Subject: Inspection and sorting cell for small turned parts

Hello,

We build special machines to order for makers of turned parts and fasteners. Several customers still check parts by eye and tip them into two boxes. We want a guarded robot cell that takes loose parts, inspects each with cameras and sorts it into pass or fail. We expect to sell about twelve a year. It is a mid-priced machine: cost counts, but a cell that jams costs our customers more.

The reference part is a solid brass insert with flat ends, 20 mm in diameter, 18 mm high, with a shallow groove round its waist; it weighs about 40 g. We need to see both end faces and the full side outline. Target rate is eight parts a minute. Parts dent, so no free fall over 100 mm, including into an empty box. The boxes are the customers' 300 x 200 x 75 mm Euro boxes, changed from the front.

Because later jobs will use other grippers, the robot must reach 600 mm and be rated for 4 kg.

The cell must stay within 3,100 mm wide, 1,900 mm deep and 2,500 mm high, doors shut and supply lines aside. Open doors may stand out no more than 850 mm into the gangway. Halls have lightly oily air, and their lift trucks take 1,200 kg. Maintenance needs access from the rear as well. Supply is 230 V single phase, 3 kW at most, and air at 6 bar. EN ISO 10218-2 and EN 60204-1 apply.

We have our own welding, machining, fitting and wiring shop. Nearby are foundries, moulders, sheet-metal and spring shops, platers, printing bureaus, forges, glass cutters and the usual automation dealers.

Regards,
Head of special machines

The designer's answer:

**1. What the brief turns into**

Eight parts a minute gives 7.5 s per part. Each part must arrive upright, be seen from above, below and the side, then be lowered rather than dropped. Two loads size the arm: 4 kg at 600 mm for later tools, and a 40 g part moved quickly now.

**2. Three bays within 3.1 m**

- The work sits in a 1,405 mm middle bay, air supply in a 500 mm left bay, console and controls in a 545 mm right bay. Controls under the table would lie below its cable holes and chutes, where oil and turnings fall.
- One door across the middle would swing about 1.4 m into the gangway. A sliding 698 mm leaf would cover the console or the air valve. Two hinged leaves, front and rear, stand out 755 mm at most, at the turned lock handle.
- The roof is at 2,000 mm. The arm's hood reaches 1,760 mm and the feeder camera's column 1,808 mm, so there is room for cables, and the signal tower still fits under the height limit.

**3. A frame that keeps arm and cameras together**

- The frame is welded S235 tube: 50 x 50 x 3 mm posts and 80 x 120 x 3 mm sills. With the whole 950 kg on two lines 500 mm inside the feet, each sill sees 2,330 N x 500 mm / 35,000 mm³ = 33 MPa at its lock-rod hole, and about three times that at the hole's edge, against a yield of 235 MPa.
- One 40 mm plate over the bay would weigh 1.4 x 1.4 x 0.04 x 7,850 = 615 kg, half the mass limit. A 20 mm table weighs about 215 kg and its three beams 25 kg. Arm and optics share it, so frame sway moves them together.
- The feeder has its own 20 mm plate and beams, 10 mm behind the table, so its vibration has no direct path into the optics.

**4. Parts must arrive standing**

- A flat feeder with a camera would offer lying parts, which a four-axis arm cannot stand up. A 320 mm vibrating bowl sorts them first. Its wiper sits 19 mm above the track: an 18 mm standing part passes, a 20 mm lying one does not. Slots adjust the height.
- The bowl rides on three 40 x 4 mm spring leaves, free over 84 mm: 12 x 206,000 x 213 / 84³ = 890 N/mm each. Resonance should lie near 80 Hz, inside the magnet's 50 to 100 Hz, and is tuned on test. A 33 kg steel base on rubber takes the reaction.
- An acetal lane, 21 x 20 mm and shut by its steel stand, leads down. The part's 27 mm diagonal cannot turn over in 20 mm. The 367 mm straight holds 18 parts, over two minutes' work.

**5. From a 40° slope to a level pick**

A gate and a separate tilting seat would need two actuators. One air-driven rotary table, tilted 20°, does both jobs: its pocket meets the 40° lane, and half a turn later lies level. The rim holds back the queue. Accelerating dial and part needs about 0.00035 kg m² x 50 rad/s² = 0.02 N m, against 0.9 N m.

**6. Seeing every face**

Holding the part over the cameras would hide one end under the cup. It therefore stands on a glass window in a rotary stage, with one camera below, one on the arm, and a backlit telecentric gauge across it. Outlines repeat after half a turn, so 180° is enough. A fourth camera watches the feeder.

The stage's legs and both optic stands sit in seats milled in one set-up in a single aluminium bed, which keeps them in line without shimming.

**7. The arm**

- All picks are vertical. A gantry would need about 540 x 380 mm of travel, with rails over the stations. A six-axis arm adds two unused joints. A SCARA with 325 and 275 mm links reaches 600 mm; the farthest station, a chute, is at 566 mm.
- *Shoulder:* a 400 W servo and 80:1 strain-wave unit give 63 N m rated, 137 N m peak. Stretched with 4 kg, inertia is about 3.5 kg m² from estimated masses, so 137 / 3.5 = 39 rad/s² and 400°/s takes 0.18 s.
- *Elbow:* 200 W and 50:1 give 56 N m peak. With about 0.6 kg m², that is 93 rad/s².
- *Lift and roll:* both nuts run on one hollow 20 mm screw-spline shaft, so both motors stay on the link and vacuum runs down the middle. Lift force is 0.32 x 1.5 x 2π / 0.020 = 151 N, about 135 N after losses; 5 kg weighs 49 N. A brake holds the screw nut without power, but 5 kg would still turn the shaft with 49 x 0.020 / 2π = 0.16 N m, and could screw down on a hand if only friction in belts and motor held it. The roll motor therefore has a holding brake too. It shares the lift brake's leads, as the contactors have no pole left for a second pair, so both drives are switched on and off together. If the roll's drive tripped alone, the lift's would keep both brakes open, so the robot controller must switch off both at a fault in either; that is to be tested. Whether the drive's brake output can feed both is to be checked. Roll has 4 x 2.75 = 11:1 in two belts.
- The 200 mm stroke carries a part 63 mm above the optic stands with the lift at +110 mm.

**8. Letting parts down**

A plain chute would drop a part about 280 mm. Four sloping baffles in a liner break the fall; the longest drop left is 85 mm, from the last baffle to an empty box. Guides and a back stop place the boxes under the chutes.

**9. Stopping, power and leads**

- Four guard-locking switches, three stop buttons and two contactors act through a safety controller. The left leaf's stile runs behind the right leaf, so one rod lock holds both.
- Rectified mains is 230 x 1.414 = 325 V, about 390 V in braking. Motor leads therefore have a 500 V connector; signals use another size, so the two cannot be swapped.
- A 34 mm conduit arches from base to elbow. The hose to the shaft has a free bow under the hood.

**Making, at twelve a year**

- *Frame:* sawn tube, drilled in jigs, MIG welded, powder coated. A 3 mm wall is too thin for good M5 threads, so it takes rivet nuts.
- *Panels and doors:* 1.5 mm DC01, laser-cut and bent as four-flanged trays with corner reliefs; no press tools.
- *Arm base:* sand-cast A356, combining column, cable box and foot. It has 7 mm walls and 1.5° draft; the 96 x 80 mm hand hole also serves the core. Both end faces are milled.
- *Links and cap:* milled 6061-T6. Motor and reducer seats are bored in one set-up to keep them coaxial.
- *Nut housing:* pilot and nut seat turned in one chucking, to align the two nuts.
- *Arm cover, hood, chute liners:* sintered PA12, which needs no mould. The cover lies at 45° in the powder, 318 mm square in plan instead of 399 x 124 mm.
- *Bowl:* 304 sheet, rolled, spun and TIG welded on a turned hub.
- *Lane and nest:* machined acetal, softer than brass.
- *Bought:* servos, reducers, screw-spline, stage, cameras, locks and controls.

**Assembly and service**

1. Weld and coat the frame; set rivet nuts and feet.
2. Fit cabinet floor, wired backplate and deck.
3. Fit table, optics, chutes, nest, lane, boxes and feeder.
4. Dowel pedestal and arm base; add shoulder drive, inner link and outer link. The shaft centres the nut housing before its screws are tightened.
5. Fit panels, console, side roofs and doors, then the middle roof.
6. Complete the wiring, test the stops, set the shoulder and elbow zeros with a 6 mm pin, calibrate the cameras.

A hatch in the arm cover opens onto plugs, belt tension screws and the encoder battery. The hand hole serves the shoulder plugs.

**Check against the brief**

- *Size:* met; 2,753 wide, 1,716 deep, 2,264 mm high over hose loop, valve and tower.
- *Open doors:* met, 755 mm.
- *Mass:* about 950 kg by groups, possibly 80 kg more; under 1,200 kg, to be weighed. Its centre lies about 800 mm in from the front, where a truck may lift less than its rating, so the trucks' load plates must be checked before delivery.
- *Reach:* met, 600 mm. Keep-out zones must protect guards, conduit and base.
- *4 kg:* to be tested. Lift force is sufficient; the shoulder bearing must carry about 69 N m of tilt, by estimated masses, which has to be compared with its catalogue rating. The shoulder has no reserve: the hardest moves are estimated at 140 N m against 137, so acceleration must be limited and tested. The present cup lifts only 0.4 kg.
- *Rate:* to be tested. Eight lifts at 0.3 s, five swings totalling 2.6 s and a 2 s half turn make 7.0 s, leaving only 0.5 s for vacuum, images and the stage's starting and stopping. If that is too short, the arm camera's swing must overlap the half turn.
- *Views:* both ends and outline covered; image quality to be tested.
- *Free fall:* missed in the empty lane; met elsewhere in normal running, 85 mm. A part sliding down the empty lane may hit as hard as after a 170 mm fall. Soft brushes in the lane must slow it to under 1.4 m/s, the speed after a 100 mm fall. Over the 367 mm straight that takes a mean drag of 0.04 x 9.81 x 0.07 / 0.367 = 0.075 N. The brushes' number and stiffness have to be found by trial, as does whether they hold up the queue and whether parts still dent. A stop also dumps the air, which would let a part held in the cup fall about 235 mm to the table. The ejector is therefore fed from a port between the regulator and the dump valve, and the PLC holds its suck valve open, so the vacuum lasts through a stop. A loss of mains or air can still drop the part as far. That stays open: the ejector needs a suck valve that stays open without power, and a check valve to hold the vacuum when the air fails.
- *Boxes and rear access:* met; the boxes slide out at the front, their tops at 709 mm under chutes that end at 715 mm, and the rear has its own pair of doors.
- *Oily air:* to be tested. The glazing rubber is nitrile, which withstands mineral oil; the usual EPDM may swell. Plasticisers in some nitrile grades craze polycarbonate, so the grade is to be tested against the panes. The edge strips in the cabinet's and console's cable holes are still EPDM and must be changed to nitrile too. The cabinet is cooled with hall air through a filter; how well that stops oil mist is also to be tested.
- *Supply:* met at rated power; motors 800, 24 V unit 240, PC 150, magnet 120 and monitor 18 make 1,328 W before losses; peaks are to be measured. Air is regulated from 6 bar.
- *Standards:* missed at the arm's rubber stops, described below; otherwise not yet shown, with stopping time, the safety circuits' performance level, electrical tests and risk assessment outstanding.
- *Cost:* not costed; bought parts and shop hours have to be priced before release.

Weak spots still open: the wiper has only 1 mm each way; the lane starts at 15°, near the friction angle, so the feeder must push parts in; and the base's 7 mm walls are near their feeding limit, so the first casting needs inspection. The first two could jam the cell, so they need a long feeding trial; if parts stick, the lane's mouth must be made steeper.

The gravest is a hazard: the arm's rubber stops suit teaching speed only, so a drive fault could swing it into the rear doors. They must be sized for full speed with 4 kg, which at the shoulder is 0.5 x 3.5 x 7.0² = 86 J plus the motor's push. Even with 10 mm of give at their 97 mm radius, that means 86 / 0.010 + 137 / 0.097 = 10,000 N on one M10 screw. Longer dampers are needed; their stroke, mounts and room, at the elbow too, have to be worked out.

I have yet to put four changes asked for above into the model that follows: the lane's brushes, the arm's full-speed stops, the ejector's valves and the nitrile edge strips. All four must be in it before I release it.

design.py (build123d, millimetres) builds the pieces and their assembly, and ends with product, the parts list, where each made piece names the folder of its shop programs. Part 1 of 6:

FILE: design.py
"""Enclosed vision inspection and sorting cell: guard frame, console, bowl feeder, glass stage and a four-axis SCARA."""

import functools
import math
from collections import defaultdict, namedtuple
from contextlib import contextmanager

from build123d import *


# ---------------------------------------------------------------- frame
WIDTH, HEIGHT = 2650, 2000
DEPTH = 1600
POST = 50
POST_TUBE, SILL_TUBE, POCKET_TUBE = (POST, POST, 3), (80, 120, 3), (140, 120, 8)  # width, height, wall
RAIL_TUBE, BEAM_TUBE = (POST, 120, 3), (POST, 80, 3)
RIVET_NUTS, NUT_HEAD = {4: (6, 9, 10, 6), 5: (7, 10, 12, 7), 6: (9, 13, 14, 8)}, 1  # body, head, length, thread; the head's thickness
CLINCH_NUT = (5.4, 0.9, 7.9, 2)  # M4: shank and its length, body and its height
BASE_Z = 60
SILL_Z, EAVE_Z = BASE_Z + SILL_TUBE[1], HEIGHT - POST
CORNER_X, MIDDLE_Y = (WIDTH - POST) / 2, DEPTH / 2
LEFT_POST_X, RIGHT_POST_X = -750, 705
LEFT_BAY, DOOR_BAY, RIGHT_BAY = LEFT_POST_X + CORNER_X - POST, RIGHT_POST_X - LEFT_POST_X - POST, CORNER_X - RIGHT_POST_X - POST
LEFT_X, DOOR_X, RIGHT_X = (LEFT_POST_X - CORNER_X) / 2, (LEFT_POST_X + RIGHT_POST_X) / 2, (RIGHT_POST_X + CORNER_X) / 2
SIDE_HALF, INNER_HALF = MIDDLE_Y - POST, MIDDLE_Y - SILL_TUBE[0]  # half lengths between the posts and between the sills
SIDE_BAY = SIDE_HALF - POST / 2
SIDE_BAY_Y = (SIDE_HALF + POST / 2) / 2  # middle of a side bay, from the cell's middle
POCKET_X, POCKET_BACK, FOOT_Y = CORNER_X - (POST + POCKET_TUBE[0]) / 2, 6, 36
FOOT_D, FOOT_STUD, FOOT_HEIGHT, FOOT_NUT = 110, 16, 88, 14.8
TABLE_Z, TABLE_T, PAD = 850, 20, (80, POST, 20)
BEAM_TOP = TABLE_Z - TABLE_T - PAD[2]
BEAM_BOTTOM = BEAM_TOP - BEAM_TUBE[1]
TABLE_BEAMS, FEEDER_BEAMS, LEG_Y = (200, 700, 1110), (1200, 1500), (450, 1150)
TABLE_SIZE, TABLE_Y = (1400, 1000), 650
TABLE_BOLTS = [(DOOR_X + x, y) for x in (-640, 640) for y in TABLE_BEAMS]

# ---------------------------------------------------------------- panels, doors and their fittings
SHEET, STIFF_SHEET, FLANGE, REVEAL, BEND_R, RELIEF = 1.5, 2, 40, 2, 2, 0.5
PANEL_SCREW_Z = (230, 880, 1400, 1850)
ROOF_SCREW_Y, DECK_SCREW_Y = (-600, 0, 600), [side * SIDE_BAY_Y + y for side in (-1, 1) for y in (-200, 200)]
DOOR_GAP, DOOR_DEPTH, DOOR_SWING = 3, 30, 110
DOOR_W = (DOOR_BAY - 3 * DOOR_GAP) / 2
DOOR_OFFSET = (DOOR_W + DOOR_GAP) / 2
DOOR_Z = (SILL_Z + DOOR_GAP, EAVE_Z - DOOR_GAP)
HINGE_Z, HINGE_PIN, HINGE_NOTCH = (324, 1060, 1796), 7, 54  # the pin lies 7 inside the door's face and edge
HINGE_DOOR_SCREWS, HINGE_POST_SCREWS = (15, 12), 15  # from the pin and from the hinge's middle
DOOR_STOP, CABINET_STOP_Y = (10, 20, 50), 70  # thickness, height, length; from the cell's middle
STILE, STILE_SHORT = (40, 20), 25  # the left door's box stile: width, lip behind the right door; its ends' distance from sill and eave
STIFFENER, STIFFENER_X = (40, 25, 2), DOOR_W / 2 - 65  # tube in the right door
WINDOW, WINDOW_Z, GASKET_W, PANE_T = (512, 910, 110), 1278, 22, 5  # over the gasket: width, height, corner
OPENING_INSET, PANE_INSET = 9, 13
LOCK_X, LOCK_Z = 43 - DOOR_W / 2, sum(DOOR_Z) / 2
LOCK_SCREWS, LOCK_GUIDE_Z = (-48, -112), (321, 1714)
ROD, ROD_DEPTH, ROD_THROW, ROD_HOLE = (22, 3), 16, 12, 13
INSIDE_HANDLE = (34, 8)  # depth behind the door's face, thickness
INTERLOCK_X, INTERLOCK_PITCH, INTERLOCK_Y = 150, 40, 40
CABINET_DOOR = (SIDE_BAY - 2 * DOOR_GAP, BEAM_BOTTOM - SILL_Z - 2 * DOOR_GAP)
CABINET_DOOR_Z, CABINET_HINGES, LATCH_X = (BEAM_BOTTOM + SILL_Z) / 2, (-170, 170), CABINET_DOOR[0] / 2 - 28
BUTTON_HOLE, BUTTON_THREAD = 22.3, 22  # IEC 60947-5-1 mounting hole
VENT, VENT_Z, VENT_SCREWS, VENT_OPENING = 116, (685, 368), 105, 92  # screws as on a 120 mm fan
VALVE_AT, VALVE_SCREWS, VALVE_PORTS = (-1218 - LEFT_X, 1348), [(28, 26), (28, -26)], [(-12, 14), (-12, -14)]
AIR_UNIT_AT, AIR_UNIT_SCREWS = (-125, 640), 60
REAR_STOP_AT, STOP_BOX_AT, STOP_BOX, STOP_BOX_SCREWS = (-170, 1200), (0, 1200), (68, 54), 48  # stop buttons outside and inside the rear left panel
LOOP_Y, LOOP_Z, LOOP_D, LOOP_THREAD, LOOP_SPIGOT = 300, (96, 216), 42, 32, 24
ISOLATOR_AT, ISOLATOR_SCREWS, GLAND_AT = (-150, 600), 48, (-150, 280)
TOWER_AT, TOWER_D, TOWER_TIER, TOWER_SCREWS = (1176 - RIGHT_X, 110 - MIDDLE_Y), 60, 63, 40

# ---------------------------------------------------------------- console
SHELF_Z, KNEE_Z, SLOPE = 940, 1225, 10
CONSOLE_Y, CONSOLE_DEPTH, CONSOLE_LIP = 205, 270, 25
CONSOLE_HALF = RIGHT_BAY / 2 - NUT_HEAD
CONSOLE_W = 2 * (CONSOLE_HALF - STIFF_SHEET)
CONSOLE_COVER_X, CONSOLE_COVER_Z = CONSOLE_HALF - 16, (860, 1380, 1900)
HMI, HMI_Z, HMI_BODY, HMI_SCREWS = (215, 175, 8), 1383, (176, 136, 34), (198, 158)
BUTTON_X, BUTTON_Z = 166, (1362, 1411)
BUTTONS_AT = [(x, z) for x in (-BUTTON_X, BUTTON_X) for z in BUTTON_Z]
MONITOR, MONITOR_DOWN, VESA, BRACKET_SCREWS, VESA_PLATE = (375, 210, 22), 143, 100, (432, 28), 5
KEYBOARD, KEYBOARD_AT, MOUSE_AT = (376, 125, 16), (-66, 68), (203, 62)
MONITOR_WAY, COVER_WAY = (0, -84, 36), (180, 1900, 30)  # cable holes in the slope and the rear cover

# ---------------------------------------------------------------- arm
SHOULDER_AT = (285, 900)
INNER_LENGTH, OUTER_LENGTH = 325, 275
SHOULDER_POSE, ELBOW_POSE = 29, -60  # from straight ahead, counter-clockwise seen from above
SHOULDER_RANGE, ELBOW_RANGE, ROLL_RANGE, ELBOW_FOLDED = 130, 145, 360, -120
LIFT_UP, LIFT_DOWN, LEAD = 120, 80, 20
ARM_Z = 975
PEDESTAL_PLATE, PEDESTAL_FACED, PEDESTAL_TUBE, PEDESTAL_Y = 15, 14.5, (150, 200, 6), 45  # the top plate is ground flat after welding
PEDESTAL_FOOT, PEDESTAL_TOP = (300, 380), (210, 370)
PEDESTAL_BOLTS = [(x, PEDESTAL_Y + y) for x in (-128, 128) for y in (-150, 150)]
PEDESTAL_DOWELS = [(x, PEDESTAL_Y) for x in (-128, 128)]
DOWEL, DOWEL_SUNK, DOWEL_HOLE = (8, 24), 13, 8.02
BASE_W, BASE_H, BASE_CORNER, BASE_DRAFT = 200, 205, 26, 1.5
BASE_WALL, BASE_DECK, BASE_BORE = 7, 15, 112
BASE_BOX, BASE_BOX_TOP, BASE_FOOT = (176, 190, 130), 11, (184, 356, 14)  # rear box: width, reach, height
BASE_BOLTS = [(x, PEDESTAL_Y + y) for x in (-68, 68) for y in (-162, 162)]
BASE_DOWELS = [(0, PEDESTAL_Y + y) for y in (-162, 162)]
RISER_AT, CONDUIT_THREAD, CONDUIT_D = (0, 144), 36, 34
BLANKS_X, BLANKS_Z = 68, (70, 175)  # blanked mounting holes in the base's front
PORTS_AT = [(-50, 162), (50, 162)]  # camera, vacuum
HAND_HOLE, HAND_HOLE_Z, CONNECTOR_PLATE, CONNECTOR_PLATE_SCREWS = (96, 80), 72, (124, 100, 4), (112, 80)
Connector = namedtuple("Connector", "y opening screws flange hood bolt")  # hood: its length; bolt: diameter, length
POWER_CONNECTOR = Connector(19.5, (65, 35), (83, 32), (93, 43), 73, (4, 10))  # heavy-duty bulkhead housing, size 10B
SIGNAL_CONNECTOR = Connector(-26, (73, 24), (86, 17.5), (96, 29.5), 78, (3, 8))  # EN 175301-801 housing 16A
CAP_T, CAP_RING, CAP_DOWEL = 25, (92, 4), (-40, -80)
CAP_BOLTS = [(x, y) for x in (-76, 76) for y in (-42, 42)]
BUMPER, SHOULDER_STOP, ELBOW_STOP = (34, 14, 4), (97, 148), 66  # diameter, height, floor; the stops' radii and angle
ZERO_PIN, SHOULDER_ZERO, ELBOW_ZERO = 6, (80, 40), (30, -45)  # a pin sets the encoders' zero: shoulder straight ahead, elbow at -90
Reducer = namedtuple("Reducer", "ratio flange flange_t body body_top spigot spigot_t circle bolts output output_top out_circle out_bolt cup")
SHOULDER_GEAR = Reducer(80, 107, 10, 86, 36, 85, 12, 96, 10, 68, 39, 42, 8, 63)  # strain wave unit, size 25
ELBOW_GEAR = Reducer(50, 93, 9, 73, 30, 70, 10, 82, 6, 56, 33, 32, 6, 51)  # strain wave unit, size 20
Servo = namedtuple("Servo", "side flange_t pilot circle bolt shaft shaft_length length brake")
SHOULDER_SERVO, ELBOW_SERVO = Servo(60, 7, 50, 70, 5, 14, 30, 98, 0), Servo(60, 7, 50, 70, 5, 14, 30, 74, 0)
LIFT_SERVO, ROLL_SERVO = Servo(40, 6, 30, 46, 4, 8, 25, 62, 32), Servo(40, 6, 30, 46, 4, 8, 25, 62, 32)
ENCODER_T = 22
INNER_R, INNER_T, INNER_WEB, INNER_GAP = (80, 56), 60, 20, 3  # radii at shoulder and elbow; the web starts 20 up
INNER_POCKET, INNER_SKIN, STOP_LUG = (116, 250, 55, 8), 5, (108, 16)  # pockets: from, to, half width, rib
SHOULDER_ROOM, ELBOW_ROOM = 136, 78  # the inner link's recesses round the reducers
CORD, SEAL_GROOVE = 1.5, (2.1, 1.2)  # O-rings: cord; groove width and depth
MOTOR_SEAL, FACE_GROOVE = 54, 1.15  # bore of the O-ring under a motor's flange, depth of its groove
LID, LID_SCREWS, LID_WELL = (90, 2), 78, (66, 11)
LINK_GAP = 16
OUTER_T, OUTER_POCKET = 25, (78, 208, 33, 8)  # pocket: from, to, half width, floor
COVER_R, COVER_H, COVER_WALL = 62, 316, 3
OUTER_R = COVER_R - COVER_WALL - 0.2
HOOD_X, HOOD_R, HOOD_H, HOOD_CROWN = 130, 57, 160, 26
COVER_SCREW_X, COVER_SCREW_Z = (18, 155, 232), 10
HOOD_SCREWS = [(x, y) for x in (HOOD_X + 10, OUTER_LENGTH - 10) for y in (-47, 47)]
RELEASE_AT, CAMERA_LEAD_Z, CAMERA_LEAD_D = (50, 28), 108, 20  # button on the cover's top; lead-out in its side, which passes an RJ45 plug
HATCH, HATCH_AT, HATCH_LAP = (190, 250), (120, 165), 13  # service opening in the cover's far side
PRINT_TURN = 45  # the cover lies corner to corner in the powder bed
HOUSING_D, HOUSING_PILOT, HOUSING_SEAT, HOUSING_H, HOUSING_ROOF, HOUSING_BORE, HOUSING_WINDOW = 108, 88, 2, 75, 10, 82, 74
HOUSING_BOLTS = (48, (0, 65, -65, 112, -112))  # radius, angles
Nut = namedtuple("Nut", "ring ring_length flange circle body length")
SPLINE_NUT, SCREW_NUT = Nut(56, 25, 72, 64, 43.5, 63), Nut(48, 21, 64, 56, 39.5, 48)  # ball screw-spline 20 x 20
NUT_FLANGE, NUT_PILOT, NUT_CIRCLE = 6, 25, 33
QUILL_D, QUILL_BORE, QUILL_Z, QUILL_LENGTH = 20, 12, -174, 400
Tooth = namedtuple("Tooth", "pitch cord groove depth tip back")  # cord: the pitch line's height over the rim; tip: radius; back: the belt's thickness
HTD_5M, GT_3M = Tooth(5, 0.57, 3.2, 2.1, 0.5, 1.7), Tooth(3, 0.38, 1.8, 1.15, 0.25, 1.25)  # ISO 13050
Belt = namedtuple("Belt", "tooth teeth length w pulley_w")
LIFT_BELT = Belt(HTD_5M, (20, 30), 300, 9, 12)
ROLL_BELT_1, ROLL_BELT_2 = Belt(GT_3M, (18, 72), 270, 9, 12), Belt(HTD_5M, (16, 44), 450, 15, 18)  # 99 and 268 N at peak torque, 6.5 and 7.2 teeth in mesh
LOW_PULLEY_Z, HIGH_PULLEY_Z, PULLEY_HUB = 39, 68, 7
PILLAR_H, PILLARS, MOTOR_PLATE, TENSION = 65, (32, 88), (48, 102, 6), 4
BEARING, BEARING_SPLIT, CARTRIDGE = (12, 24, 6), 15.8, (54, 5, 24)  # 6901; flange, its thickness, height
ARM_BOARD, STROBE_BOARD, BOARD_T = (68, 102), (120, 80), 1.6
STROBE_HOLES = (108, 68)
CELL_HOLDER_AT, CELL_HOLDER_HOLES = (-26, 28.6), [(2.75, 5.995), (49.23, -5.995)]  # Keystone 2460 for an AA cell, from its plus pin
ARM_PLUGS = {"supply": (0, -38), "brake": (22, 14), "brake feed": (-22, 3), "roll brake": (-22, -14), "release": (-22, 14), "light": (22, -14), "camera": (22, -28), "battery": (0, 44)}
STROBE_PLUGS = {"supply": (-40, 28), "triggers": (-40, -20), **{f"light {k + 1}": (20 * k - 20, 28) for k in range(4)},
                **{f"camera {k + 1}": (20 * k - 20, -20) for k in range(3)}}
HOLDER, HOLDER_NECK, HOLDER_BORE, WASHER_T = (44, 36), (26, 34), 26, 4
PLUNGER_H, CUP, PART = 30, (20, 43), (20, 18)
CAMERA_ANGLE, CAMERA_REACH, CAMERA_Z, CAMERA_ARM_T = -38, 158, -106, 28
CAMERA, CAMERA_SCREWS, C_MOUNT, FILTER_THREAD = (29, 42), (11, 31), 25.4, 37  # C-mount 1"-32
CAMERA_FOOT = [(47, -7.5), (47, 7.5)]

# ---------------------------------------------------------------- inspection, feeding and sorting
STAGE_D, STAGE_APERTURE, STAGE_RING_T, GLASS = 250, 100, 18, (112, 5)
STAGE_BODY, STAGE_TABLE, STAGE_LEGS, STAGE_SCREWS = (236, 30), (170, 7), 200, 140
STAGE_Z = ARM_Z - STAGE_RING_T - STAGE_TABLE[1] - STAGE_BODY[1]
OPTIC_Z, OPTIC_GAP, OPTIC_SEAT, STAND = ARM_Z + PART[1] / 2, 140, 50, (76, 16, 44)  # stand: width, thickness, screw pitch
BED, BED_SEAT, BED_PLAY, BED_DOWELS, STAGE_LEG_D = (440, 180, 12), 3, 0.1, [(-150, 0), (150, 0)], 24  # carries stage and optic stands in line
LENS_H, RING_LIGHT, LOWER_CAMERA_Z = 70, (86, 22), 822
BRACKET, BRACKET_FOOT = (44, 29, 56, 3), [(-44, -12), (-44, 12)]  # camera bracket: width, rise, reach, thickness
FEEDER_AT, FEEDER_PLATE, FEEDER_PLATE_AT = (-385, 1330), (470, 385), (-375, 1352.5)
FEEDER_BOLTS = [(FEEDER_PLATE_AT[0] + x, y) for x in (-200, 200) for y in FEEDER_BEAMS]
MOUNT, MOUNT_CIRCLE, FEEDER_BASE, DRUM, DRUM_LAP = (50, 55), 190, (264, 80), (250, 244), 16
DRUM_SEAM, DRUM_STRAP, DRUM_STRAP_Z = -51, (16, 140), 20  # the strap over the drum's seam: degrees wide, height
SPRING, SPRING_LEAN, SPRING_R, SPRING_HOLES, SPRING_CLAMP = (40, 140, 4), 15, 84, (20, 112), (28, 5)
FEEDER_GAP, FEEDER_TOP, SPRING_BLOCK, BLOCK_SCREWS = 145, (232, 15), (50, 34), [(38, -10), (38, 10)]
MAGNET, MAGNET_SCREWS, ARMATURE, ARMATURE_SCREWS, AIR_GAP = (56, 66), 72, (60, 70, 12), 40, 1
BOWL_D, BOWL_WALL, BOWL_SKIRT, BOWL_RIM = 320, 2, 70, 152
BOWL_FLOOR, BOWL_FLOOR_T, BOWL_CROWN, BOWL_HUB, BOWL_BOSS = 77, 3, 94, (70, 56), 22  # hub: diameter, relief in its foot
BOWL_CONE = [(22, 0), (117, 13), (125, 13)]  # its inside: radius, drop
COIL_WAY, FEEDER_WAY, COLUMN_WAY = (0, 54, 18), (-385, 1375, 40), 24  # cable holes in the feeder's base and plate and in the column's head
LEDGE, LEDGE_PITCH, LEDGE_TURN, LEDGE_LIFT = (16, 3), 48, 315, -0.3  # the bowl's track: flat bar, clockwise up the wall; its start over the floor
LEDGE_R = BOWL_D / 2 - BOWL_WALL - LEDGE[0] / 2
WIPER, WIPER_AT, WIPER_GAP, WIPER_BLOCK, WIPER_SCREWS = (60, 24, 30), 135, sum(PART) / 2, (32, 6, 20), 20  # blade: length, reach, leg
SPOUT, SPOUT_GAP, SPOUT_STEP = (25, 22), 3, 3  # inside width and height; the gap and the step down to the gravity track, which leaves the rubber mounts room to settle
SPOUT_X = (BOWL_D - SPOUT[0]) / 2
TRACK_SLOPE, TRACK_ENTRY, TRACK_BEND = 40, 15, 80  # slope, slope at the spout, radius between them
LANE, LANE_MOUTH, TRACK_RAIL, TRACK_BACK = (21, 20), 23, 12, 10  # the closed lane's width and height, in which no part can turn over
TONGUE, TRACK_SCREWS, TRACK_SENSORS = (32, 22), (80, 190, 300, 410), (62, 382)  # the roof over the nest's pocket: start, height; places up the slope
TRACK_STAND, TRACK_FEET = (890, 1140, 3), (920, 1110)
NEST_AT, NEST_TILT = (FEEDER_AT[0] + SPOUT_X, 760), TRACK_SLOPE / 2  # where the arm picks; half a turn about the tilted axis brings the pocket level
POCKET_AT, POCKET_PLAY, NEST_RIM, NEST_SCREWS = 42, 0.3, (51.5, 14), 32  # along the pocket's floor from the axis; rim: reach, height
NEST_UNDER, NEST_DISH, NEST_SEAT = 2, (25, 24), 16  # heights on the tilted axis
ROTARY, ROTARY_TOP, ROTARY_TABLE, ROTARY_SCREWS = (50, 92, 34), -9, (45, 4), 60  # body; table: diameter, height
FENCE, FENCE_NOTCH, NEST_POST, NEST_POST_SCREWS = (98.4, 106, 23, 4), (46, 4), (80, 50), 30  # bore, outside, top, floor; notch: width, height
NEST_VALVE_AT, NEST_VALVE_SCREWS = (-400, 760), 70
COLUMN_AT, COLUMN_TOP, COLUMN_HEAD_T = (-390, 1518), 1800, 8
LEVEL_AT, LEVEL_SENSOR, LEVEL_SCREWS = (-345, 1400), (84, 185), 50
LAMP_POST_AT, LAMP_POST, BAR_LIGHT = (-205, 1460), (20, 535), (92, 24, 22)
CHUTES, CHUTE, CHUTE_Z, CHUTE_FLANGE = [(-160, 550), (50, 550)], (101.6, 2), (715, 912), (146, 3, 126)
LINER, BAFFLES, BAFFLE_PITCH, BAFFLE_SLOPE, BAFFLE_GAP = (97, 3), 4, 53, 30, 38
BIN, BIN_RIM, BIN_SHELF, BIN_Y = (200, 300, 75), 6, (440, 95, 30), 510  # Euro box; shelf: width, drop, flange
GUIDE, GUIDE_FRONT, GUIDE_LEAD, GUIDE_STOP, GUIDE_PLAY = (431, 20), 180, 60, 24, 1.5  # the bins' lanes: width, thickness
BIN_X, BIN_SHELF_Z = (CHUTES[0][0] + CHUTES[1][0]) / 2, BEAM_BOTTOM - NUT_HEAD
BIN_LANES, BIN_STOP_Y = [x - BIN_X for x, _ in CHUTES], BIN_Y + BIN[1] / 2 - BIN_RIM
BIN_SCREW_X = [BIN_X + side * (BIN_SHELF[0] / 2 + 18) for side in (-1, 1)]
EJECTOR_AT, EJECTOR_SCREWS = (560, 880), 60
TABLE_WAYS = [(520, 1020, 70), (630, 470, 40), (-330, 640, 30), (215, 270, 30)]  # cable holes: x, y, diameter

# ---------------------------------------------------------------- cabinet; y and z in the cell
BACKPLATE_T, BACKPLATE_Z = 2.5, (SILL_Z + 4, BEAM_BOTTOM + 32)
BACKPLATE_SCREWS = [(y, BEAM_BOTTOM + 16) for y in (150, MIDDLE_Y, 1450)] + [(y, SILL_Z + 25) for y in LEG_Y]
RAIL_Z, DUCT_Z, DRIVE_Z, ROW_Y, ROW_LENGTH = 580, (690, 470), 320, (420, 1180), 600
ROW_SCREWS, DUCT, ENTRY_D = (-260, -90, 90, 260), (60, 60), 68
DIN_RAIL = (35, 7.5, 27, 1)  # EN 60715 top-hat rail: width, height, back, thickness
RAIL_DEVICES = {"PLC": (200,), "Robot controller": (340,), "Safety relay": (460,), "Ethernet switch": (560,), "Low voltage terminals": (660,), "Power supply": (940,),
                "Contactor": (1040, 1100), "Mains filter": (1200,), "Breaker": (1280, 1320), "Mains terminals": (1420,)}
WALL_DEVICES = {"Stage driver": (380,), "Servo drive": (540, 600, 660, 720), "Feeder controller": (980,)}
WALL_SCREWS, STROBE_AT = 180, (220, DRIVE_Z)
FLOOR_DEVICES, FLOOR_SCREWS = {"Vision PC": (130, -420), "UPS": (130, 380)}, (160, 284)  # from the floor's middle
DECK_WAY = (-120, -562, 56)
EARTH_AT, PANEL_EARTH_AT, EARTH_H, LUG_Z = (1420, 380), (60, 380), 24, 13  # on the backplate and on the supply panel
VENT_EARTH_AT, CONSOLE_EARTH_AT, FEEDER_EARTH_AT, FRAME_EARTH_Z, DOOR_EARTH_X = (-120, 470), (-120, 1260), (0, 90), 620, -265
TIE_MOUNT, TIE_X, TIE_Z = 19, -45, 6  # beside a door's earth stud

DARK, WHITE, GREY, BLACK = "#33373f paint", "#dcdfe6 paint", "#8f9298 paint", "black paint"
PITCH = {3: 0.5, 4: 0.7, 5: 0.8, 6: 1, 8: 1.25, 10: 1.5, 12: 1.75, 16: 2}
CLEAR = {3: 3.4, 4: 4.5, 5: 5.5, 6: 6.6, 8: 9, 10: 11, 12: 13.5}
CAP_HEAD = {3: (5.5, 2.5), 4: (7, 3), 5: (8.5, 4), 6: (10, 5), 8: (13, 6), 10: (16, 8), 12: (18, 10)}  # ISO 4762: head, key
BUTTON_HEAD = {3: (5.7, 1.65, 2), 4: (7.6, 2.2, 2.5), 5: (9.5, 2.75, 3), 6: (10.5, 3.3, 4)}  # ISO 7380: head, height, key
WASHERS = {4: (4.3, 9, 0.8), 5: (5.3, 10, 1), 8: (8.4, 16, 1.6), 10: (10.5, 20, 2)}  # ISO 7089: bore, outside, thickness
FIT, MILLED_FIT, PRESS, LEAD_IN = 0.03, 0.2, 0.01, 0.5  # play of a spigot in a bored and in a milled seat; a bearing's interference; a seat's chamfer
UP, DOWN, EAST, WEST, NORTH, SOUTH = (0, 0, 1), (0, 0, -1), (1, 0, 0), (-1, 0, 0), (0, 1, 0), (0, -1, 0)
CUT = Mode.SUBTRACT


# ================================================================ sizes that follow from the others
def polar(r, angle):
    return r * math.cos(math.radians(angle)), r * math.sin(math.radians(angle))


def circle_of(d, count, start=0):
    return [polar(d / 2, start + 360 * k / count) for k in range(count)]


def corners(w, h, x=0, y=0):
    return [(x + i * w / 2, y + j * h / 2) for i in (-1, 1) for j in (-1, 1)]


def moved(points, by):
    return [(x + by[0], y + by[1]) for x, y in points]


def turned_by(points, angle):
    return [tuple(Vector(p).rotate(Axis.Z, angle))[:2] for p in points]


def tip_radius(teeth, tooth):
    return teeth * tooth.pitch / (2 * math.pi) - tooth.cord


def centres(belt):
    """Distance between two pulleys under a stock belt."""
    free, step = belt.length - belt.tooth.pitch * sum(belt.teeth) / 2, (belt.teeth[1] - belt.teeth[0]) * belt.tooth.pitch / math.pi
    return round((free + math.sqrt(free**2 - 2 * step**2)) / 4, 1)


def ledge_z(angle):
    """Top of the bowl's track at that bearing; it ends at 0."""
    return BOWL_FLOOR + LEDGE_LIFT + LEDGE_PITCH * (LEDGE_TURN - angle) / 360


def on_draft(y, z):
    """On the base's front (y < 0) or rear wall at that height: y up, z outward."""
    side, (out, up) = math.copysign(1, y), polar(1, BASE_DRAFT)
    return facing((0, y - side * z * up / out, z), (0, side * out, up), (-side, 0, 0))


def facing(origin, z, x=None):
    return Plane(origin, x_dir=x, z_dir=z).location


def wall(x, y, turn):
    """On a wall's outer face at floor level: x to the right, y up, z outward."""
    return Pos(x, y) * Rot(0, 0, turn) * Plane.XZ.location


FLIP = Rot(180, 0, 0)
LIFT_MOTOR_X = OUTER_LENGTH - centres(LIFT_BELT)
COUNTERSHAFT_X = OUTER_LENGTH - centres(ROLL_BELT_2)
ROLL_MOTOR_X = COUNTERSHAFT_X - centres(ROLL_BELT_1)
TO_HATCH = Rot(0, 0, -90)  # turns the plugs and set screws in the outer link toward its hatch
HATCH_FACE = facing((HATCH_AT[0], -COVER_R, HATCH_AT[1]), SOUTH, EAST)
HATCH_SCREWS = [(x, y) for x in (-HATCH[0] / 2 - 6, HATCH[0] / 2 + 6) for y in (6 - HATCH[1] / 2, 0, HATCH[1] / 2 - 6)]
BASE_REAR, BLANKS = on_draft(BASE_BOX[1], HAND_HOLE_Z), [on_draft(-BASE_W / 2, z) * Pos(BLANKS_X, 0) for z in BLANKS_Z]
PILLARS_AT = [p for x in (ROLL_MOTOR_X, COUNTERSHAFT_X, LIFT_MOTOR_X) for p in corners(*PILLARS, x)]
HOUSING_Z, MOTOR_Z = OUTER_T - HOUSING_SEAT, OUTER_T + PILLAR_H + MOTOR_PLATE[2]
HOUSING_SCREWS = [polar(HOUSING_BOLTS[0], a) for a in HOUSING_BOLTS[1]]
SHOULDER_FACE = SHOULDER_GEAR.output_top - INNER_GAP  # the reducers' output faces, up from the inner link's underside
ELBOW_FACE = INNER_T + LINK_GAP - ELBOW_GEAR.output_top
SHOULDER_STOPS = [polar(SHOULDER_STOP[0], side * SHOULDER_STOP[1] - 90) for side in (-1, 1)]
BASE = Pos(*SHOULDER_AT, ARM_Z)
INNER = BASE * Pos(0, 0, BASE_H + CAP_T + INNER_GAP) * Rot(0, 0, SHOULDER_POSE - 90)
OUTER = INNER * Pos(INNER_LENGTH, 0, INNER_T + LINK_GAP) * Rot(0, 0, ELBOW_POSE)
HEAD = OUTER * Pos(OUTER_LENGTH, 0)
STAGE_AT = (round(HEAD.position.X), round(HEAD.position.Y))
STAND_X = [STAGE_AT[0] + side * (OPTIC_GAP + 62) for side in (-1, 1)]
FEEDER_Z = TABLE_Z + MOUNT[1] + FEEDER_BASE[1]  # top of the feeder's base
BOWL_Z = FEEDER_Z + FEEDER_GAP + FEEDER_TOP[1]
LEDGE_CLIMB = math.degrees(math.atan(LEDGE_PITCH / (2 * math.pi * LEDGE_R)))
SPOUT_Z = ledge_z(0) - 0.5
WIPER_PLACE = Rot(0, 0, WIPER_AT - 90) * Pos(0, BOWL_D / 2 - BOWL_WALL, ledge_z(WIPER_AT) + WIPER_GAP) * Rot(0, -LEDGE_CLIMB, 0)  # x along the track, y outward
NEST_APEX = Pos(NEST_AT[0], NEST_AT[1] + POCKET_AT, ARM_Z)  # where the track's floor and the pocket's floor meet the nest's axis
NEST_PLACE = NEST_APEX * Rot(NEST_TILT, 0, 0) * Rot(0, 0, -90)
NEST_POST_TOP = (NEST_PLACE * Pos(0, 0, ROTARY_TOP - ROTARY[2])).position
TRACK_PLACE = NEST_APEX * Rot(TRACK_SLOPE, 0, 0) * Plane.YZ.location  # x up the slope, y off the lane's floor, z toward its open side
TRACK_END = POCKET_AT + PART[0] / 2 + POCKET_PLAY
TRACK_RUN = round((BOWL_Z + SPOUT_Z - SPOUT_STEP - ARM_Z - polar(TRACK_BEND, TRACK_ENTRY)[0] + polar(TRACK_BEND, TRACK_SLOPE)[0]) / math.sin(math.radians(TRACK_SLOPE)))
TRACK_MOUTH = Pos(TRACK_RUN, -TRACK_BEND) * Rot(0, 0, TRACK_ENTRY - TRACK_SLOPE) * Pos(0, TRACK_BEND)
SPOUT_LENGTH = round(FEEDER_AT[1] - (TRACK_PLACE * TRACK_MOUTH).position.Y) - SPOUT_GAP
TRACK_STAND_X = NEST_AT[0] + LANE[0] / 2
SPRING_SHIFT = (FEEDER_GAP / 2) * math.tan(math.radians(SPRING_LEAN)) - SPRING[2] / 2 / math.cos(math.radians(SPRING_LEAN))
LOWER_BLOCKS = [Rot(0, 0, a) * Pos(SPRING_R, -SPRING_SHIFT) * Rot(0, 0, 90) for a in (30, 150, 270)]
UPPER_BLOCKS = [Rot(0, 0, a) * Pos(SPRING_R, SPRING_SHIFT) * FLIP * Rot(0, 0, 90) for a in (30, 150, 270)]
SLOPE_FACE = Pos(0, CONSOLE_Y, KNEE_Z) * Rot(-SLOPE, 0, 0) * Plane.XZ.location * Pos(0, -MONITOR_DOWN)
BACK_FACE = wall(0, CONSOLE_Y, 0)

# ================================================================ the list of pieces, and features that many of them share
PIECES, SHAPES, THREADS, REAMED, NUT_HOLES, drawing = {}, {}, defaultdict(list), defaultdict(list), defaultdict(list), []


def listed(**card):
    """Enters a piece in the list under its function's name, and builds it once."""
    def enter(make):
        name = card.pop("name", make.__name__[5:].replace("_", " ").capitalize())
        PIECES[name] = card if "bought" in card else {"folder": make.__name__[5:], **card}

        @functools.cache
        def build():
            drawing.append(name)
            shape = make()
            drawing.pop()
            return shape
        build.title, SHAPES[name] = name, build
        return build
    return enter


def made(material, finish, **more):
    return listed(material=material, finish=finish, **more)


def bought(what, finish, grams, **more):
    return listed(bought=what, finish=finish, grams=grams, **more)


def block(x, y, z, mode=Mode.ADD):
    """A box over three spans; a single number is a width about zero."""
    spans = [sorted(s) if isinstance(s, tuple) else (-s / 2, s / 2) for s in (x, y, z)]
    with Locations(tuple(s[0] for s in spans)):
        Box(*(s[1] - s[0] for s in spans), align=Align.MIN, mode=mode)


def rounds(d, starts, way, length, mode=Mode.ADD):
    with Locations(*[facing(start, way) for start in starts]):
        Cylinder(d / 2, length, align=(Align.CENTER, Align.CENTER, Align.MIN), mode=mode)


def on(points, z):
    return [(x, y, z) for x, y in points]


def disc(d, z0, z1, at=((0, 0),), mode=Mode.ADD):
    rounds(d, on(at, min(z0, z1)), UP, abs(z1 - z0), mode)


def bore(d, z0, z1, at=((0, 0),)):
    disc(d, z0, z1, at, CUT)


def seat(d, mouth, floor, at=((0, 0),)):
    """A bore that locates something, with a lead-in at its mouth."""
    bore(d, mouth, floor, at)
    with Locations(*[facing(p, UP if floor > mouth else DOWN) for p in on(at, mouth)]):
        Cone(d / 2 + LEAD_IN, d / 2, LEAD_IN, align=(Align.CENTER, Align.CENTER, Align.MIN), mode=CUT)


def thread(d, start, way, length, male=False, pitch=None):
    end = Vector(start) + Vector(way) * length
    THREADS[drawing[-1]].append({"male": male, "d": d, "pitch": pitch or PITCH[d], "from": list(Vector(start)), "to": list(end)})


def tapped(d, starts, way, depth, blind=False, pitch=None):
    """Tapped holes at their major diameter; a blind one has two pitches of core hole below it."""
    rounds(d, starts, way, depth, CUT)
    if blind:
        rounds(round(d - PITCH[d], 2), starts, way, depth + 2 * PITCH[d], CUT)
    for start in starts:
        thread(d, start, way, depth, pitch=pitch)


def reamed(d, starts, way, depth):
    rounds(d, starts, way, depth, CUT)
    REAMED[drawing[-1]] += [{"d": d, "from": list(Vector(start)), "to": list(Vector(start) + Vector(way) * depth)} for start in starts]


def stud(d, start, way, length, pitch=None):
    rounds(d, [start], way, length)
    thread(d, start, way, length, True, pitch)


def slab(w, h, r, z0, z1, at=((0, 0),), mode=Mode.ADD, taper=0):
    with BuildSketch(Plane.XY.offset(z0)) as outline:
        with Locations(*at):
            RectangleRounded(w, h, r)
    extrude(outline.sketch, amount=z1 - z0, taper=taper, mode=mode)


def prism(points, plane, length, mode=Mode.ADD, r=0):
    with BuildSketch(plane) as outline:
        Polygon(*points, align=None)
        if r:
            fillet(outline.vertices(), r)
    extrude(outline.sketch, amount=length, dir=plane.z_dir, mode=mode)


def hexagon(flats, z0, z1, mode=Mode.ADD, sides=6):
    prism(circle_of(flats / math.cos(math.pi / sides), sides, 180 / sides), Plane.XY.offset(z0), z1 - z0, mode)


def lathed(profile, mode=Mode.ADD):
    """Revolves (radius, z) points about z."""
    with BuildSketch(Plane.XZ) as half:
        Polygon(*profile, align=None)
    revolve(half.sketch, axis=Axis.Z, mode=mode)


def lever(x0, r0, x1, r1, z0, z1, mode=Mode.ADD):
    """Two circles on the x axis with their common tangents."""
    angle = math.degrees(math.acos((r0 - r1) / (x1 - x0)))
    (a, b), (c, d) = polar(r0, angle), polar(r1, angle)
    with BuildSketch(Plane.XY.offset(z0)) as outline:
        with BuildLine():
            ThreePointArc((x0 + a, b), (x0 - r0, 0), (x0 + a, -b))
            Line((x0 + a, -b), (x1 + c, -d))
            ThreePointArc((x1 + c, -d), (x1 + r1, 0), (x1 + c, d))
            Line((x1 + c, d), (x0 + a, b))
        make_face()
    extrude(outline.sketch, amount=z1 - z0, dir=UP, mode=mode)


def sector(r0, r1, start, end, z0, z1, mode=Mode.ADD):
    """Part of a ring between two bearings."""
    with BuildSketch(Plane.XZ.rotated((0, 0, start))) as section:
        Polygon((r0, z0), (r1, z0), (r1, z1), (r0, z1), align=None)
    revolve(section.sketch, axis=Axis.Z, revolution_arc=end - start, mode=mode)


def folded(points, t, plane, length):
    """Sheet of thickness t along a middle line, bent to the brake's radius, or to t if that is more."""
    with BuildSketch(plane) as section:
        with BuildLine():
            FilletPolyline(*points, radius=max(t, BEND_R) + t / 2)
        trace(line_width=t)
    extrude(section.sketch, amount=length, dir=plane.z_dir)


def tray(w, y0, y1, t=SHEET, depth=FLANGE, notch=0):
    """A sheet with its face at z = 0 and four flanges folded back; the side flanges end that much short of the corners."""
    x, low, high, z, short = (w - t) / 2, y0 + t / 2, y1 - t / 2, -t / 2, t + BEND_R + RELIEF
    notch = max(notch, short)
    folded([(-x, -depth), (-x, z), (x, z), (x, -depth)], t, Plane.XZ.offset(notch - y1), y1 - y0 - 2 * notch)
    folded([(low, -depth), (low, z), (high, z), (high, -depth)], t, Plane.YZ.offset(short - w / 2), w - 2 * short)


def panel(bay, y0, y1, screws, t=SHEET, notch=0):
    """A tray between two posts; its side flanges spring against the heads of the posts' rivet nuts."""
    tray(bay - 2 * NUT_HEAD, y0, y1, t, notch=notch)
    rounds(CLEAR[6], [(-bay / 2, y, -POST / 2) for y in screws], EAST, bay, CUT)


def tube(size, z0, z1):
    w, h, t = size
    slab(w, h, t + 2, z0, z1)
    slab(w - 2 * t, h - 2 * t, 2, z0, z1, mode=CUT)


def wall_holes(size, face, d, along, across=0):
    """Holes through one wall of a tube."""
    side = Vector(face)
    starts = [Vector(side.X * size[0] / 2 + abs(side.Y) * across, side.Y * size[1] / 2 + abs(side.X) * across, z) for z in along]
    rounds(d, starts, -side, size[2], CUT)
    return starts


def nut_holes(size, face, d, along, across=0):
    """Holes for rivet nuts with that thread."""
    NUT_HOLES[drawing[-1]].append((d, face, wall_holes(size, face, RIVET_NUTS[d][0], along, across)))


def in_pairs(places, half):
    return [p + side * half for p in places for side in (-1, 1)]


def spots(frames, points):
    return [tuple((frame * Pos(p)).position)[:2] for frame in frames for p in points]


# ================================================================ welded frame; tubes lie along z with their width on x
STEEL, MILD_SHEET, ALLOY, STAINLESS = "mild steel S235", "steel DC01", "aluminium 6061-T6", "stainless steel 304"
LOCK_BOLT_X = DOOR_OFFSET + LOCK_X  # from the middle of the doors


def sill(turn):
    with BuildPart() as part:
        half = POCKET_X - POCKET_TUBE[0] / 2
        tube(SILL_TUBE, -half, half)
        wall_holes(SILL_TUBE, NORTH, ROD_HOLE, [turn * DOOR_X + LOCK_BOLT_X], ROD_DEPTH + ROD[1] / 2 - SILL_TUBE[0] / 2)
    return part.part


@made(STEEL, DARK)
def make_front_sill():
    return sill(1)


@made(STEEL, DARK)
def make_rear_sill():
    return sill(-1)


@made(STEEL, DARK)
def make_foot_pocket():
    with BuildPart() as part:
        tube(POCKET_TUBE, 0, SILL_TUBE[0] - POCKET_BACK)
        wall_holes(POCKET_TUBE, SOUTH, 17.5, [FOOT_Y])
    return part.part


@made(STEEL, DARK)
def make_pocket_back():
    with BuildPart() as part:
        slab(*POCKET_TUBE[:2], POCKET_TUBE[2] + 2, 0, POCKET_BACK)
    return part.part


@made(STEEL, DARK)
def make_left_base_rail():
    with BuildPart() as part:
        tube(RAIL_TUBE, -SIDE_HALF, SIDE_HALF)
        for face in (EAST, WEST):
            wall_holes(RAIL_TUBE, face, LOOP_SPIGOT + 1, [LOOP_Y - MIDDLE_Y], LOOP_Z[0] - BASE_Z - RAIL_TUBE[1] / 2)
    return part.part


@made(STEEL, DARK)
def make_right_base_rail():
    with BuildPart() as part:
        tube(RAIL_TUBE, -SIDE_HALF, SIDE_HALF)
        nut_holes(RAIL_TUBE, EAST, 5, DECK_SCREW_Y, (RAIL_TUBE[1] - POST) / 2)
    return part.part


@made(STEEL, DARK)
def make_cross_rail():
    with BuildPart() as part:
        tube(RAIL_TUBE, -INNER_HALF, INNER_HALF)
    return part.part


@made(STEEL, DARK)
def make_cabinet_rail():
    with BuildPart() as part:
        tube(RAIL_TUBE, -INNER_HALF, INNER_HALF)
        nut_holes(RAIL_TUBE, WEST, 5, DECK_SCREW_Y, (RAIL_TUBE[1] - POST) / 2)
    return part.part


def corner_post(hinged=None):
    with BuildPart() as part:
        tube(POST_TUBE, BASE_Z, EAVE_Z)
        for face in (EAST, NORTH):
            hinges = in_pairs([CABINET_DOOR_Z + z for z in CABINET_HINGES], HINGE_POST_SCREWS)
            nut_holes(POST_TUBE, face, 5, [*hinges, *PANEL_SCREW_Z[1:]] if face == hinged else PANEL_SCREW_Z)
    return part.part


@made(STEEL, DARK)
def make_corner_post():
    return corner_post()


@made(STEEL, DARK)
def make_front_cabinet_post():
    return corner_post(EAST)

@made(STEEL, DARK)
def make_rear_cabinet_post():
    return corner_post(NORTH)


@made(STEEL, DARK)
def make_door_post():
    with BuildPart() as part:
        tube(POST_TUBE, SILL_Z, EAVE_Z)
        nut_holes(POST_TUBE, EAST, 5, in_pairs(HINGE_Z, HINGE_POST_SCREWS))
        nut_holes(POST_TUBE, WEST, 5, PANEL_SCREW_Z)
    return part.part


def side_post(heights):
    with BuildPart() as part:
        tube(POST_TUBE, SILL_Z, EAVE_Z)
        for face in (NORTH, SOUTH):
            nut_holes(POST_TUBE, face, 5, heights)
    return part.part


@made(STEEL, DARK)
def make_side_post():
    return side_post(PANEL_SCREW_Z)


@made(STEEL, DARK)
def make_latch_post():
    return side_post(PANEL_SCREW_Z[1:])


def mitred(half):
    """A roof tube of that half length on its middle line; +x is the inside of the frame."""
    tube(POST_TUBE, -half - POST, half + POST)
    for end in (-1, 1):
        prism([(-POST, end * (half + POST)), (POST, end * (half - POST)), (POST, end * (half + POST))], Plane.XZ.offset(-POST), 2 * POST, CUT)


def roof_rail(turn):
    with BuildPart() as part:
        mitred(CORNER_X)
        wall_holes(POST_TUBE, SOUTH, ROD_HOLE, [turn * DOOR_X + LOCK_BOLT_X], ROD_DEPTH + ROD[1] / 2 - POST / 2)
        nut_holes(POST_TUBE, SOUTH, 4, in_pairs(in_pairs([turn * DOOR_X], INTERLOCK_X), INTERLOCK_PITCH / 2), INTERLOCK_Y - POST / 2)
    return part.part


@made(STEEL, DARK)
def make_front_roof_rail():
    return roof_rail(1)


@made(STEEL, DARK)
def make_rear_roof_rail():
    return roof_rail(-1)


@made(STEEL, DARK)
def make_side_roof_rail():
    with BuildPart() as part:
        mitred(MIDDLE_Y - POST / 2)
        nut_holes(POST_TUBE, EAST, 5, ROOF_SCREW_Y)
    return part.part


@made(STEEL, DARK)
def make_roof_tie():
    with BuildPart() as part:
        tube(POST_TUBE, -SIDE_HALF, SIDE_HALF)
        for face in (EAST, WEST):
            nut_holes(POST_TUBE, face, 5, ROOF_SCREW_Y)
    return part.part


@made(STEEL, DARK)
def make_bearer():
    with BuildPart() as part:
        tube(BEAM_TUBE, -SIDE_HALF, SIDE_HALF)
    return part.part


@made(STEEL, DARK)
def make_cabinet_bearer():
    with BuildPart() as part:
        tube(BEAM_TUBE, -SIDE_HALF, SIDE_HALF)
        nut_holes(BEAM_TUBE, WEST, 5, DECK_SCREW_Y, (BEAM_TUBE[1] - POST) / 2)
        upper = [(y, z) for y, z in BACKPLATE_SCREWS if z > BEAM_BOTTOM]
        nut_holes(BEAM_TUBE, WEST, 5, [y - MIDDLE_Y for y, z in upper], upper[0][1] - BEAM_BOTTOM - BEAM_TUBE[1] / 2)
    return part.part


@made(STEEL, DARK)
def make_waist_rail():
    with BuildPart() as part:
        tube(BEAM_TUBE, -SIDE_BAY / 2, SIDE_BAY / 2)
        nut_holes(BEAM_TUBE, EAST, 5, [y - SIDE_BAY_Y for y in DECK_SCREW_Y if y > 0], (BEAM_TUBE[1] - POST) / 2)
    return part.part


@made(STEEL, DARK)
def make_table_leg():
    with BuildPart() as part:
        tube(POST_TUBE, SILL_Z, BEAM_BOTTOM)
    return part.part


@made(STEEL, DARK)
def make_cabinet_leg():
    with BuildPart() as part:
        tube(POST_TUBE, SILL_Z, BEAM_BOTTOM)
        nut_holes(POST_TUBE, EAST, 5, [BACKPLATE_SCREWS[-1][1]])
    return part.part


@made(STEEL, DARK)
def make_table_beam():
    with BuildPart() as part:
        tube(BEAM_TUBE, -DOOR_BAY / 2, DOOR_BAY / 2)
    return part.part


@made(STEEL, DARK)
def make_shelf_beam():
    with BuildPart() as part:
        tube(BEAM_TUBE, -DOOR_BAY / 2, DOOR_BAY / 2)
        nut_holes(BEAM_TUBE, SOUTH, 6, [x - DOOR_X for x in BIN_SCREW_X])
    return part.part


@made(STEEL, DARK)
def make_door_stop():
    with BuildPart() as part:
        block(*DOOR_STOP)
    return part.part


@made(STEEL, DARK)
def make_table_pad():
    with BuildPart() as part:
        slab(*PAD[:2], 6, 0, PAD[2])
        tapped(12, [(0, 0, PAD[2])], DOWN, PAD[2])
    return part.part


@bought("levelling foot 110 x M16, 20 kN, with rubber pad", "zinc steel", 520)
def make_foot_stud():
    with BuildPart() as part:
        lathed([(0, 26), (FOOT_D / 2 - 8, 26), (FOOT_D / 2 - 10, 30), (16, 38), (0, 38)])
        stud(FOOT_STUD, (0, 0, 38), UP, FOOT_HEIGHT - 38)
    return part.part


@bought("levelling foot 110 x M16, 20 kN, with rubber pad", "black rubber", 330)
def make_foot_pad():
    with BuildPart() as part:
        disc(FOOT_D, 0, 26)
        fillet(part.edges().sort_by(Axis.Z)[-1], 7)
    return part.part


# ================================================================ panels; x from the bay's middle, y the height, z outward
PANEL_Z = (SILL_Z + REVEAL, EAVE_Z - REVEAL)


def window(inset, z0, z1, y=0, mode=Mode.ADD):
    slab(WINDOW[0] - 2 * inset, WINDOW[1] - 2 * inset, WINDOW[2] - inset, z0, z1, [(0, y)], mode)


@made(MILD_SHEET, WHITE)
def make_valve_panel():
    with BuildPart() as part:
        panel(LEFT_BAY, *PANEL_Z, PANEL_SCREW_Z)
        bore(CLEAR[5], 0, -SHEET, moved(VALVE_SCREWS, VALVE_AT))
        bore(14, 0, -SHEET, moved(VALVE_PORTS, VALVE_AT))
    return part.part


@made(MILD_SHEET, WHITE)
def make_air_panel():
    with BuildPart() as part:
        panel(LEFT_BAY, *PANEL_Z, PANEL_SCREW_Z)
        bore(CLEAR[5], 0, -SHEET, moved([(-AIR_UNIT_SCREWS / 2, 0), (AIR_UNIT_SCREWS / 2, 0)], AIR_UNIT_AT))
        bore(BUTTON_HOLE, 0, -SHEET, [REAR_STOP_AT])
        bore(CLEAR[4], 0, -SHEET, corners(STOP_BOX_SCREWS, STOP_BOX_SCREWS, *STOP_BOX_AT))
    return part.part


@made(MILD_SHEET, WHITE)
def make_supply_panel():
    with BuildPart() as part:
        panel(RIGHT_BAY, *PANEL_Z, PANEL_SCREW_Z)
        bore(20.5, 0, -SHEET, [GLAND_AT])
        bore(CLEAR[5], 0, -SHEET, [PANEL_EARTH_AT])
        bore(12, 0, -SHEET, [ISOLATOR_AT])
        bore(CLEAR[4], 0, -SHEET, corners(ISOLATOR_SCREWS, ISOLATOR_SCREWS, *ISOLATOR_AT))
    return part.part


@made(MILD_SHEET, WHITE)
def make_front_glazed_panel():
    with BuildPart() as part:
        panel(SIDE_BAY, *PANEL_Z, PANEL_SCREW_Z)
        window(OPENING_INSET, -SHEET, 0, WINDOW_Z, CUT)
        bore(LOOP_THREAD + 0.5, 0, -SHEET, [(MIDDLE_Y - SIDE_BAY_Y - LOOP_Y, LOOP_Z[1])])
    return part.part


@made(MILD_SHEET, WHITE)
def make_rear_glazed_panel():
    with BuildPart() as part:
        panel(SIDE_BAY, *PANEL_Z, PANEL_SCREW_Z)
        window(OPENING_INSET, -SHEET, 0, WINDOW_Z, CUT)
    return part.part


@made(MILD_SHEET, WHITE)
def make_right_panel():
    with BuildPart() as part:
        panel(SIDE_BAY, BEAM_TOP + REVEAL, PANEL_Z[1], PANEL_SCREW_Z[1:])
    return part.part


@made(MILD_SHEET, WHITE)
def make_vent_panel():
    with BuildPart() as part:
        panel(RIGHT_BAY, PANEL_Z[0], SHELF_Z - STIFF_SHEET, PANEL_SCREW_Z[:2])
        for z in VENT_Z:
            slab(VENT_OPENING, VENT_OPENING, 6, -SHEET, 0, [(0, z)], CUT)
            bore(CLEAR[4], 0, -SHEET, corners(VENT_SCREWS, VENT_SCREWS, 0, z))
    return part.part


def roof_tray(w):
    panel(w, REVEAL - SIDE_HALF, SIDE_HALF - REVEAL, ROOF_SCREW_Y)


@made(MILD_SHEET, DARK)
def make_left_roof():
    with BuildPart() as part:
        roof_tray(LEFT_BAY)
    return part.part


@made(MILD_SHEET, DARK)
def make_middle_roof():
    with BuildPart() as part:
        roof_tray(DOOR_BAY)
    return part.part


@made(MILD_SHEET, DARK)
def make_tower_roof():
    with BuildPart() as part:
        roof_tray(RIGHT_BAY)
        bore(16, 0, -SHEET, [TOWER_AT])
        bore(CLEAR[4], 0, -SHEET, moved(circle_of(TOWER_SCREWS, 3), TOWER_AT))
    return part.part


# ================================================================ doors
def door_leaf(w, y0, y1, side, hinges):
    """A door tray hinged at side x (-1 or 1), notched for its concealed hinges."""
    tray(w, y0, y1, depth=DOOR_DEPTH)
    for y in hinges:
        block((side * (w / 2 - SHEET), side * w / 2), (y - HINGE_NOTCH / 2, y + HINGE_NOTCH / 2), (-DOOR_DEPTH, -HINGE_PIN), CUT)
    bore(CLEAR[5], 0, -SHEET, [(side * (w / 2 - HINGE_PIN - HINGE_DOOR_SCREWS[0]), y) for y in in_pairs(hinges, HINGE_DOOR_SCREWS[1])])


def glazed_door(side):
    door_leaf(DOOR_W, *DOOR_Z, side, HINGE_Z)
    window(OPENING_INSET, -SHEET, 0, WINDOW_Z, CUT)
    rounds(CLEAR[4], [(x, DOOR_Z[1], -DOOR_DEPTH / 2) for x in in_pairs([side * (INTERLOCK_X - DOOR_OFFSET)], INTERLOCK_PITCH / 2)], SOUTH, SHEET, CUT)


@made(MILD_SHEET, WHITE)
def make_left_door():
    with BuildPart() as part:
        glazed_door(-1)
    return part.part


@made(MILD_SHEET, WHITE)
def make_right_door():
    with BuildPart() as part:
        glazed_door(1)
        bore(18, 0, -SHEET, [(LOCK_X, LOCK_Z)])
        bore(CLEAR[4], 0, -SHEET, [(LOCK_X, y) for y in (*(LOCK_Z + y for y in LOCK_SCREWS), *LOCK_GUIDE_Z)])
        block((LOCK_X - 6, LOCK_X + 6), DOOR_Z, (0.5 - ROD_DEPTH, -ROD_DEPTH - ROD[1] - 0.5), CUT)
    return part.part


@made(MILD_SHEET, WHITE)
def make_meeting_stile():
    """Closes the left door's free edge to a box and runs on behind the right door, whose rods so hold both leaves; x from that edge."""
    (w, lip), t = STILE, STIFF_SHEET
    with BuildPart() as part:
        folded([(t / 2 - w, -SHEET), (t / 2 - w, -DOOR_DEPTH - t / 2), (lip, -DOOR_DEPTH - t / 2)], t, Plane.XZ.offset(STILE_SHORT - EAVE_Z), EAVE_Z - SILL_Z - 2 * STILE_SHORT)
    return part.part


@made(STEEL, WHITE)
def make_door_stiffener():
    """Keeps the right door from twisting open at the bottom while only its switch holds it."""
    with BuildPart() as part:
        tube(STIFFENER, DOOR_Z[0] + 10, DOOR_Z[1] - 10)
    return part.part


@made(MILD_SHEET, WHITE)
def make_cabinet_door():
    with BuildPart() as part:
        door_leaf(CABINET_DOOR[0], -CABINET_DOOR[1] / 2, CABINET_DOOR[1] / 2, -1, CABINET_HINGES)
        bore(BUTTON_HOLE, 0, -SHEET, [(LATCH_X, 0)])
    return part.part


@made("PC", "clear")
def make_pane():
    with BuildPart() as part:
        window(PANE_INSET, -PANE_T, 0)
    return part.part


@bought("glazing rubber NBR for 1.5 mm sheet and 5 mm pane, 2.6 m", "black rubber", 620, material="rubber NBR")
def make_window_gasket():
    with BuildPart() as part:
        window(0, -9, 6)
        window(GASKET_W, -9, 6, mode=CUT)
        fillet(part.faces().sort_by(Axis.Z)[-1].edges(), 5)
        window(PANE_INSET, -PANE_T, 0, mode=CUT)
        with BuildPart(mode=CUT):
            window(-1, -SHEET, 0)
            window(OPENING_INSET, -SHEET, 0, mode=CUT)
    return part.part


HINGE = "concealed hinge, 110 degrees, with end stops"


@bought(HINGE, "zinc steel", 55)
def make_hinge_bracket():
    """The pin is the z axis; the door runs toward +x with its face toward -y."""
    post, middle = -HINGE_PIN - DOOR_GAP, POST / 2 - HINGE_PIN
    with BuildPart() as part:
        block((post + NUT_HEAD, post + 4), (10, 27), 48)
        rounds(CLEAR[5], [(post, middle, z) for z in in_pairs([0], HINGE_POST_SCREWS)], EAST, 4, CUT)
        arm = [(0, 0), (4, -1.5), (11, -1.5), (12, 9), (7, 15), (post + 4, 15), (post + 4, 10), polar(10 / math.sin(math.radians(DOOR_SWING)), 180 - DOOR_SWING)]
        prism(arm, Plane.XY.offset(-7), 14)
        disc(9, -7, 7)
        disc(5, -20, 20)
    return part.part


@bought(HINGE, "zinc steel", 35)
def make_hinge_leaf():
    back = SHEET - HINGE_PIN
    with BuildPart() as part:
        block((6, 23), (back, back + 4), 40)
        for z in ((7.1, 20), (-20, -7.1)):
            disc(9, *z)
            block((0, 6), (-4.5, back + 4), z)
        bore(5.1, -20, 20)
        bosses = [(HINGE_DOOR_SCREWS[0], back, z) for z in in_pairs([0], HINGE_DOOR_SCREWS[1])]
        rounds(9, bosses, NORTH, 6.5)
        tapped(5, bosses, NORTH, 6.5)
    return part.part


LOCK = "swing handle rod lock, rack and pinion, with end stops"


@bought(LOCK, "black plastic", 70)
def make_handle_dish():
    with BuildPart() as part:
        slab(32, 146, 9, 0, 10, [(0, -52)])
        bore(14.2, 0, 10)
        tapped(4, [(0, y, 0) for y in LOCK_SCREWS], UP, 8)
    return part.part


@bought(LOCK, "black plastic", 90)
def make_handle():
    with BuildPart() as part:
        slab(24, 126, 9, 10.1, 22, [(0, -50)])
        fillet(part.faces().sort_by(Axis.Z)[-1].edges(), 3)
        disc(14, -INSIDE_HANDLE[0], 10.1)
        block(8, 8, (0.5 - sum(INSIDE_HANDLE), -INSIDE_HANDLE[0]))
        tapped(5, [(0, 0, 0.5 - sum(INSIDE_HANDLE))], UP, 10)
        disc(15, 22, 23, [(0, -90)])
        block(2, (-95, -85), (21, 23), CUT)
    return part.part


@bought(LOCK, "zinc steel", 120)
def make_lock_case():
    with BuildPart() as part:
        slab(32, 156, 4, -ROD_DEPTH - ROD[1] - 4, -SHEET, [(0, -44)])
        block(ROD[0] + 0.4, (-122, 34), (-ROD_DEPTH - ROD[1] - 0.1, -SHEET), CUT)
        bore(CLEAR[4], -DOOR_DEPTH, 0, [(0, y) for y in LOCK_SCREWS])
        bore(14.2, -DOOR_DEPTH, 0)
    return part.part
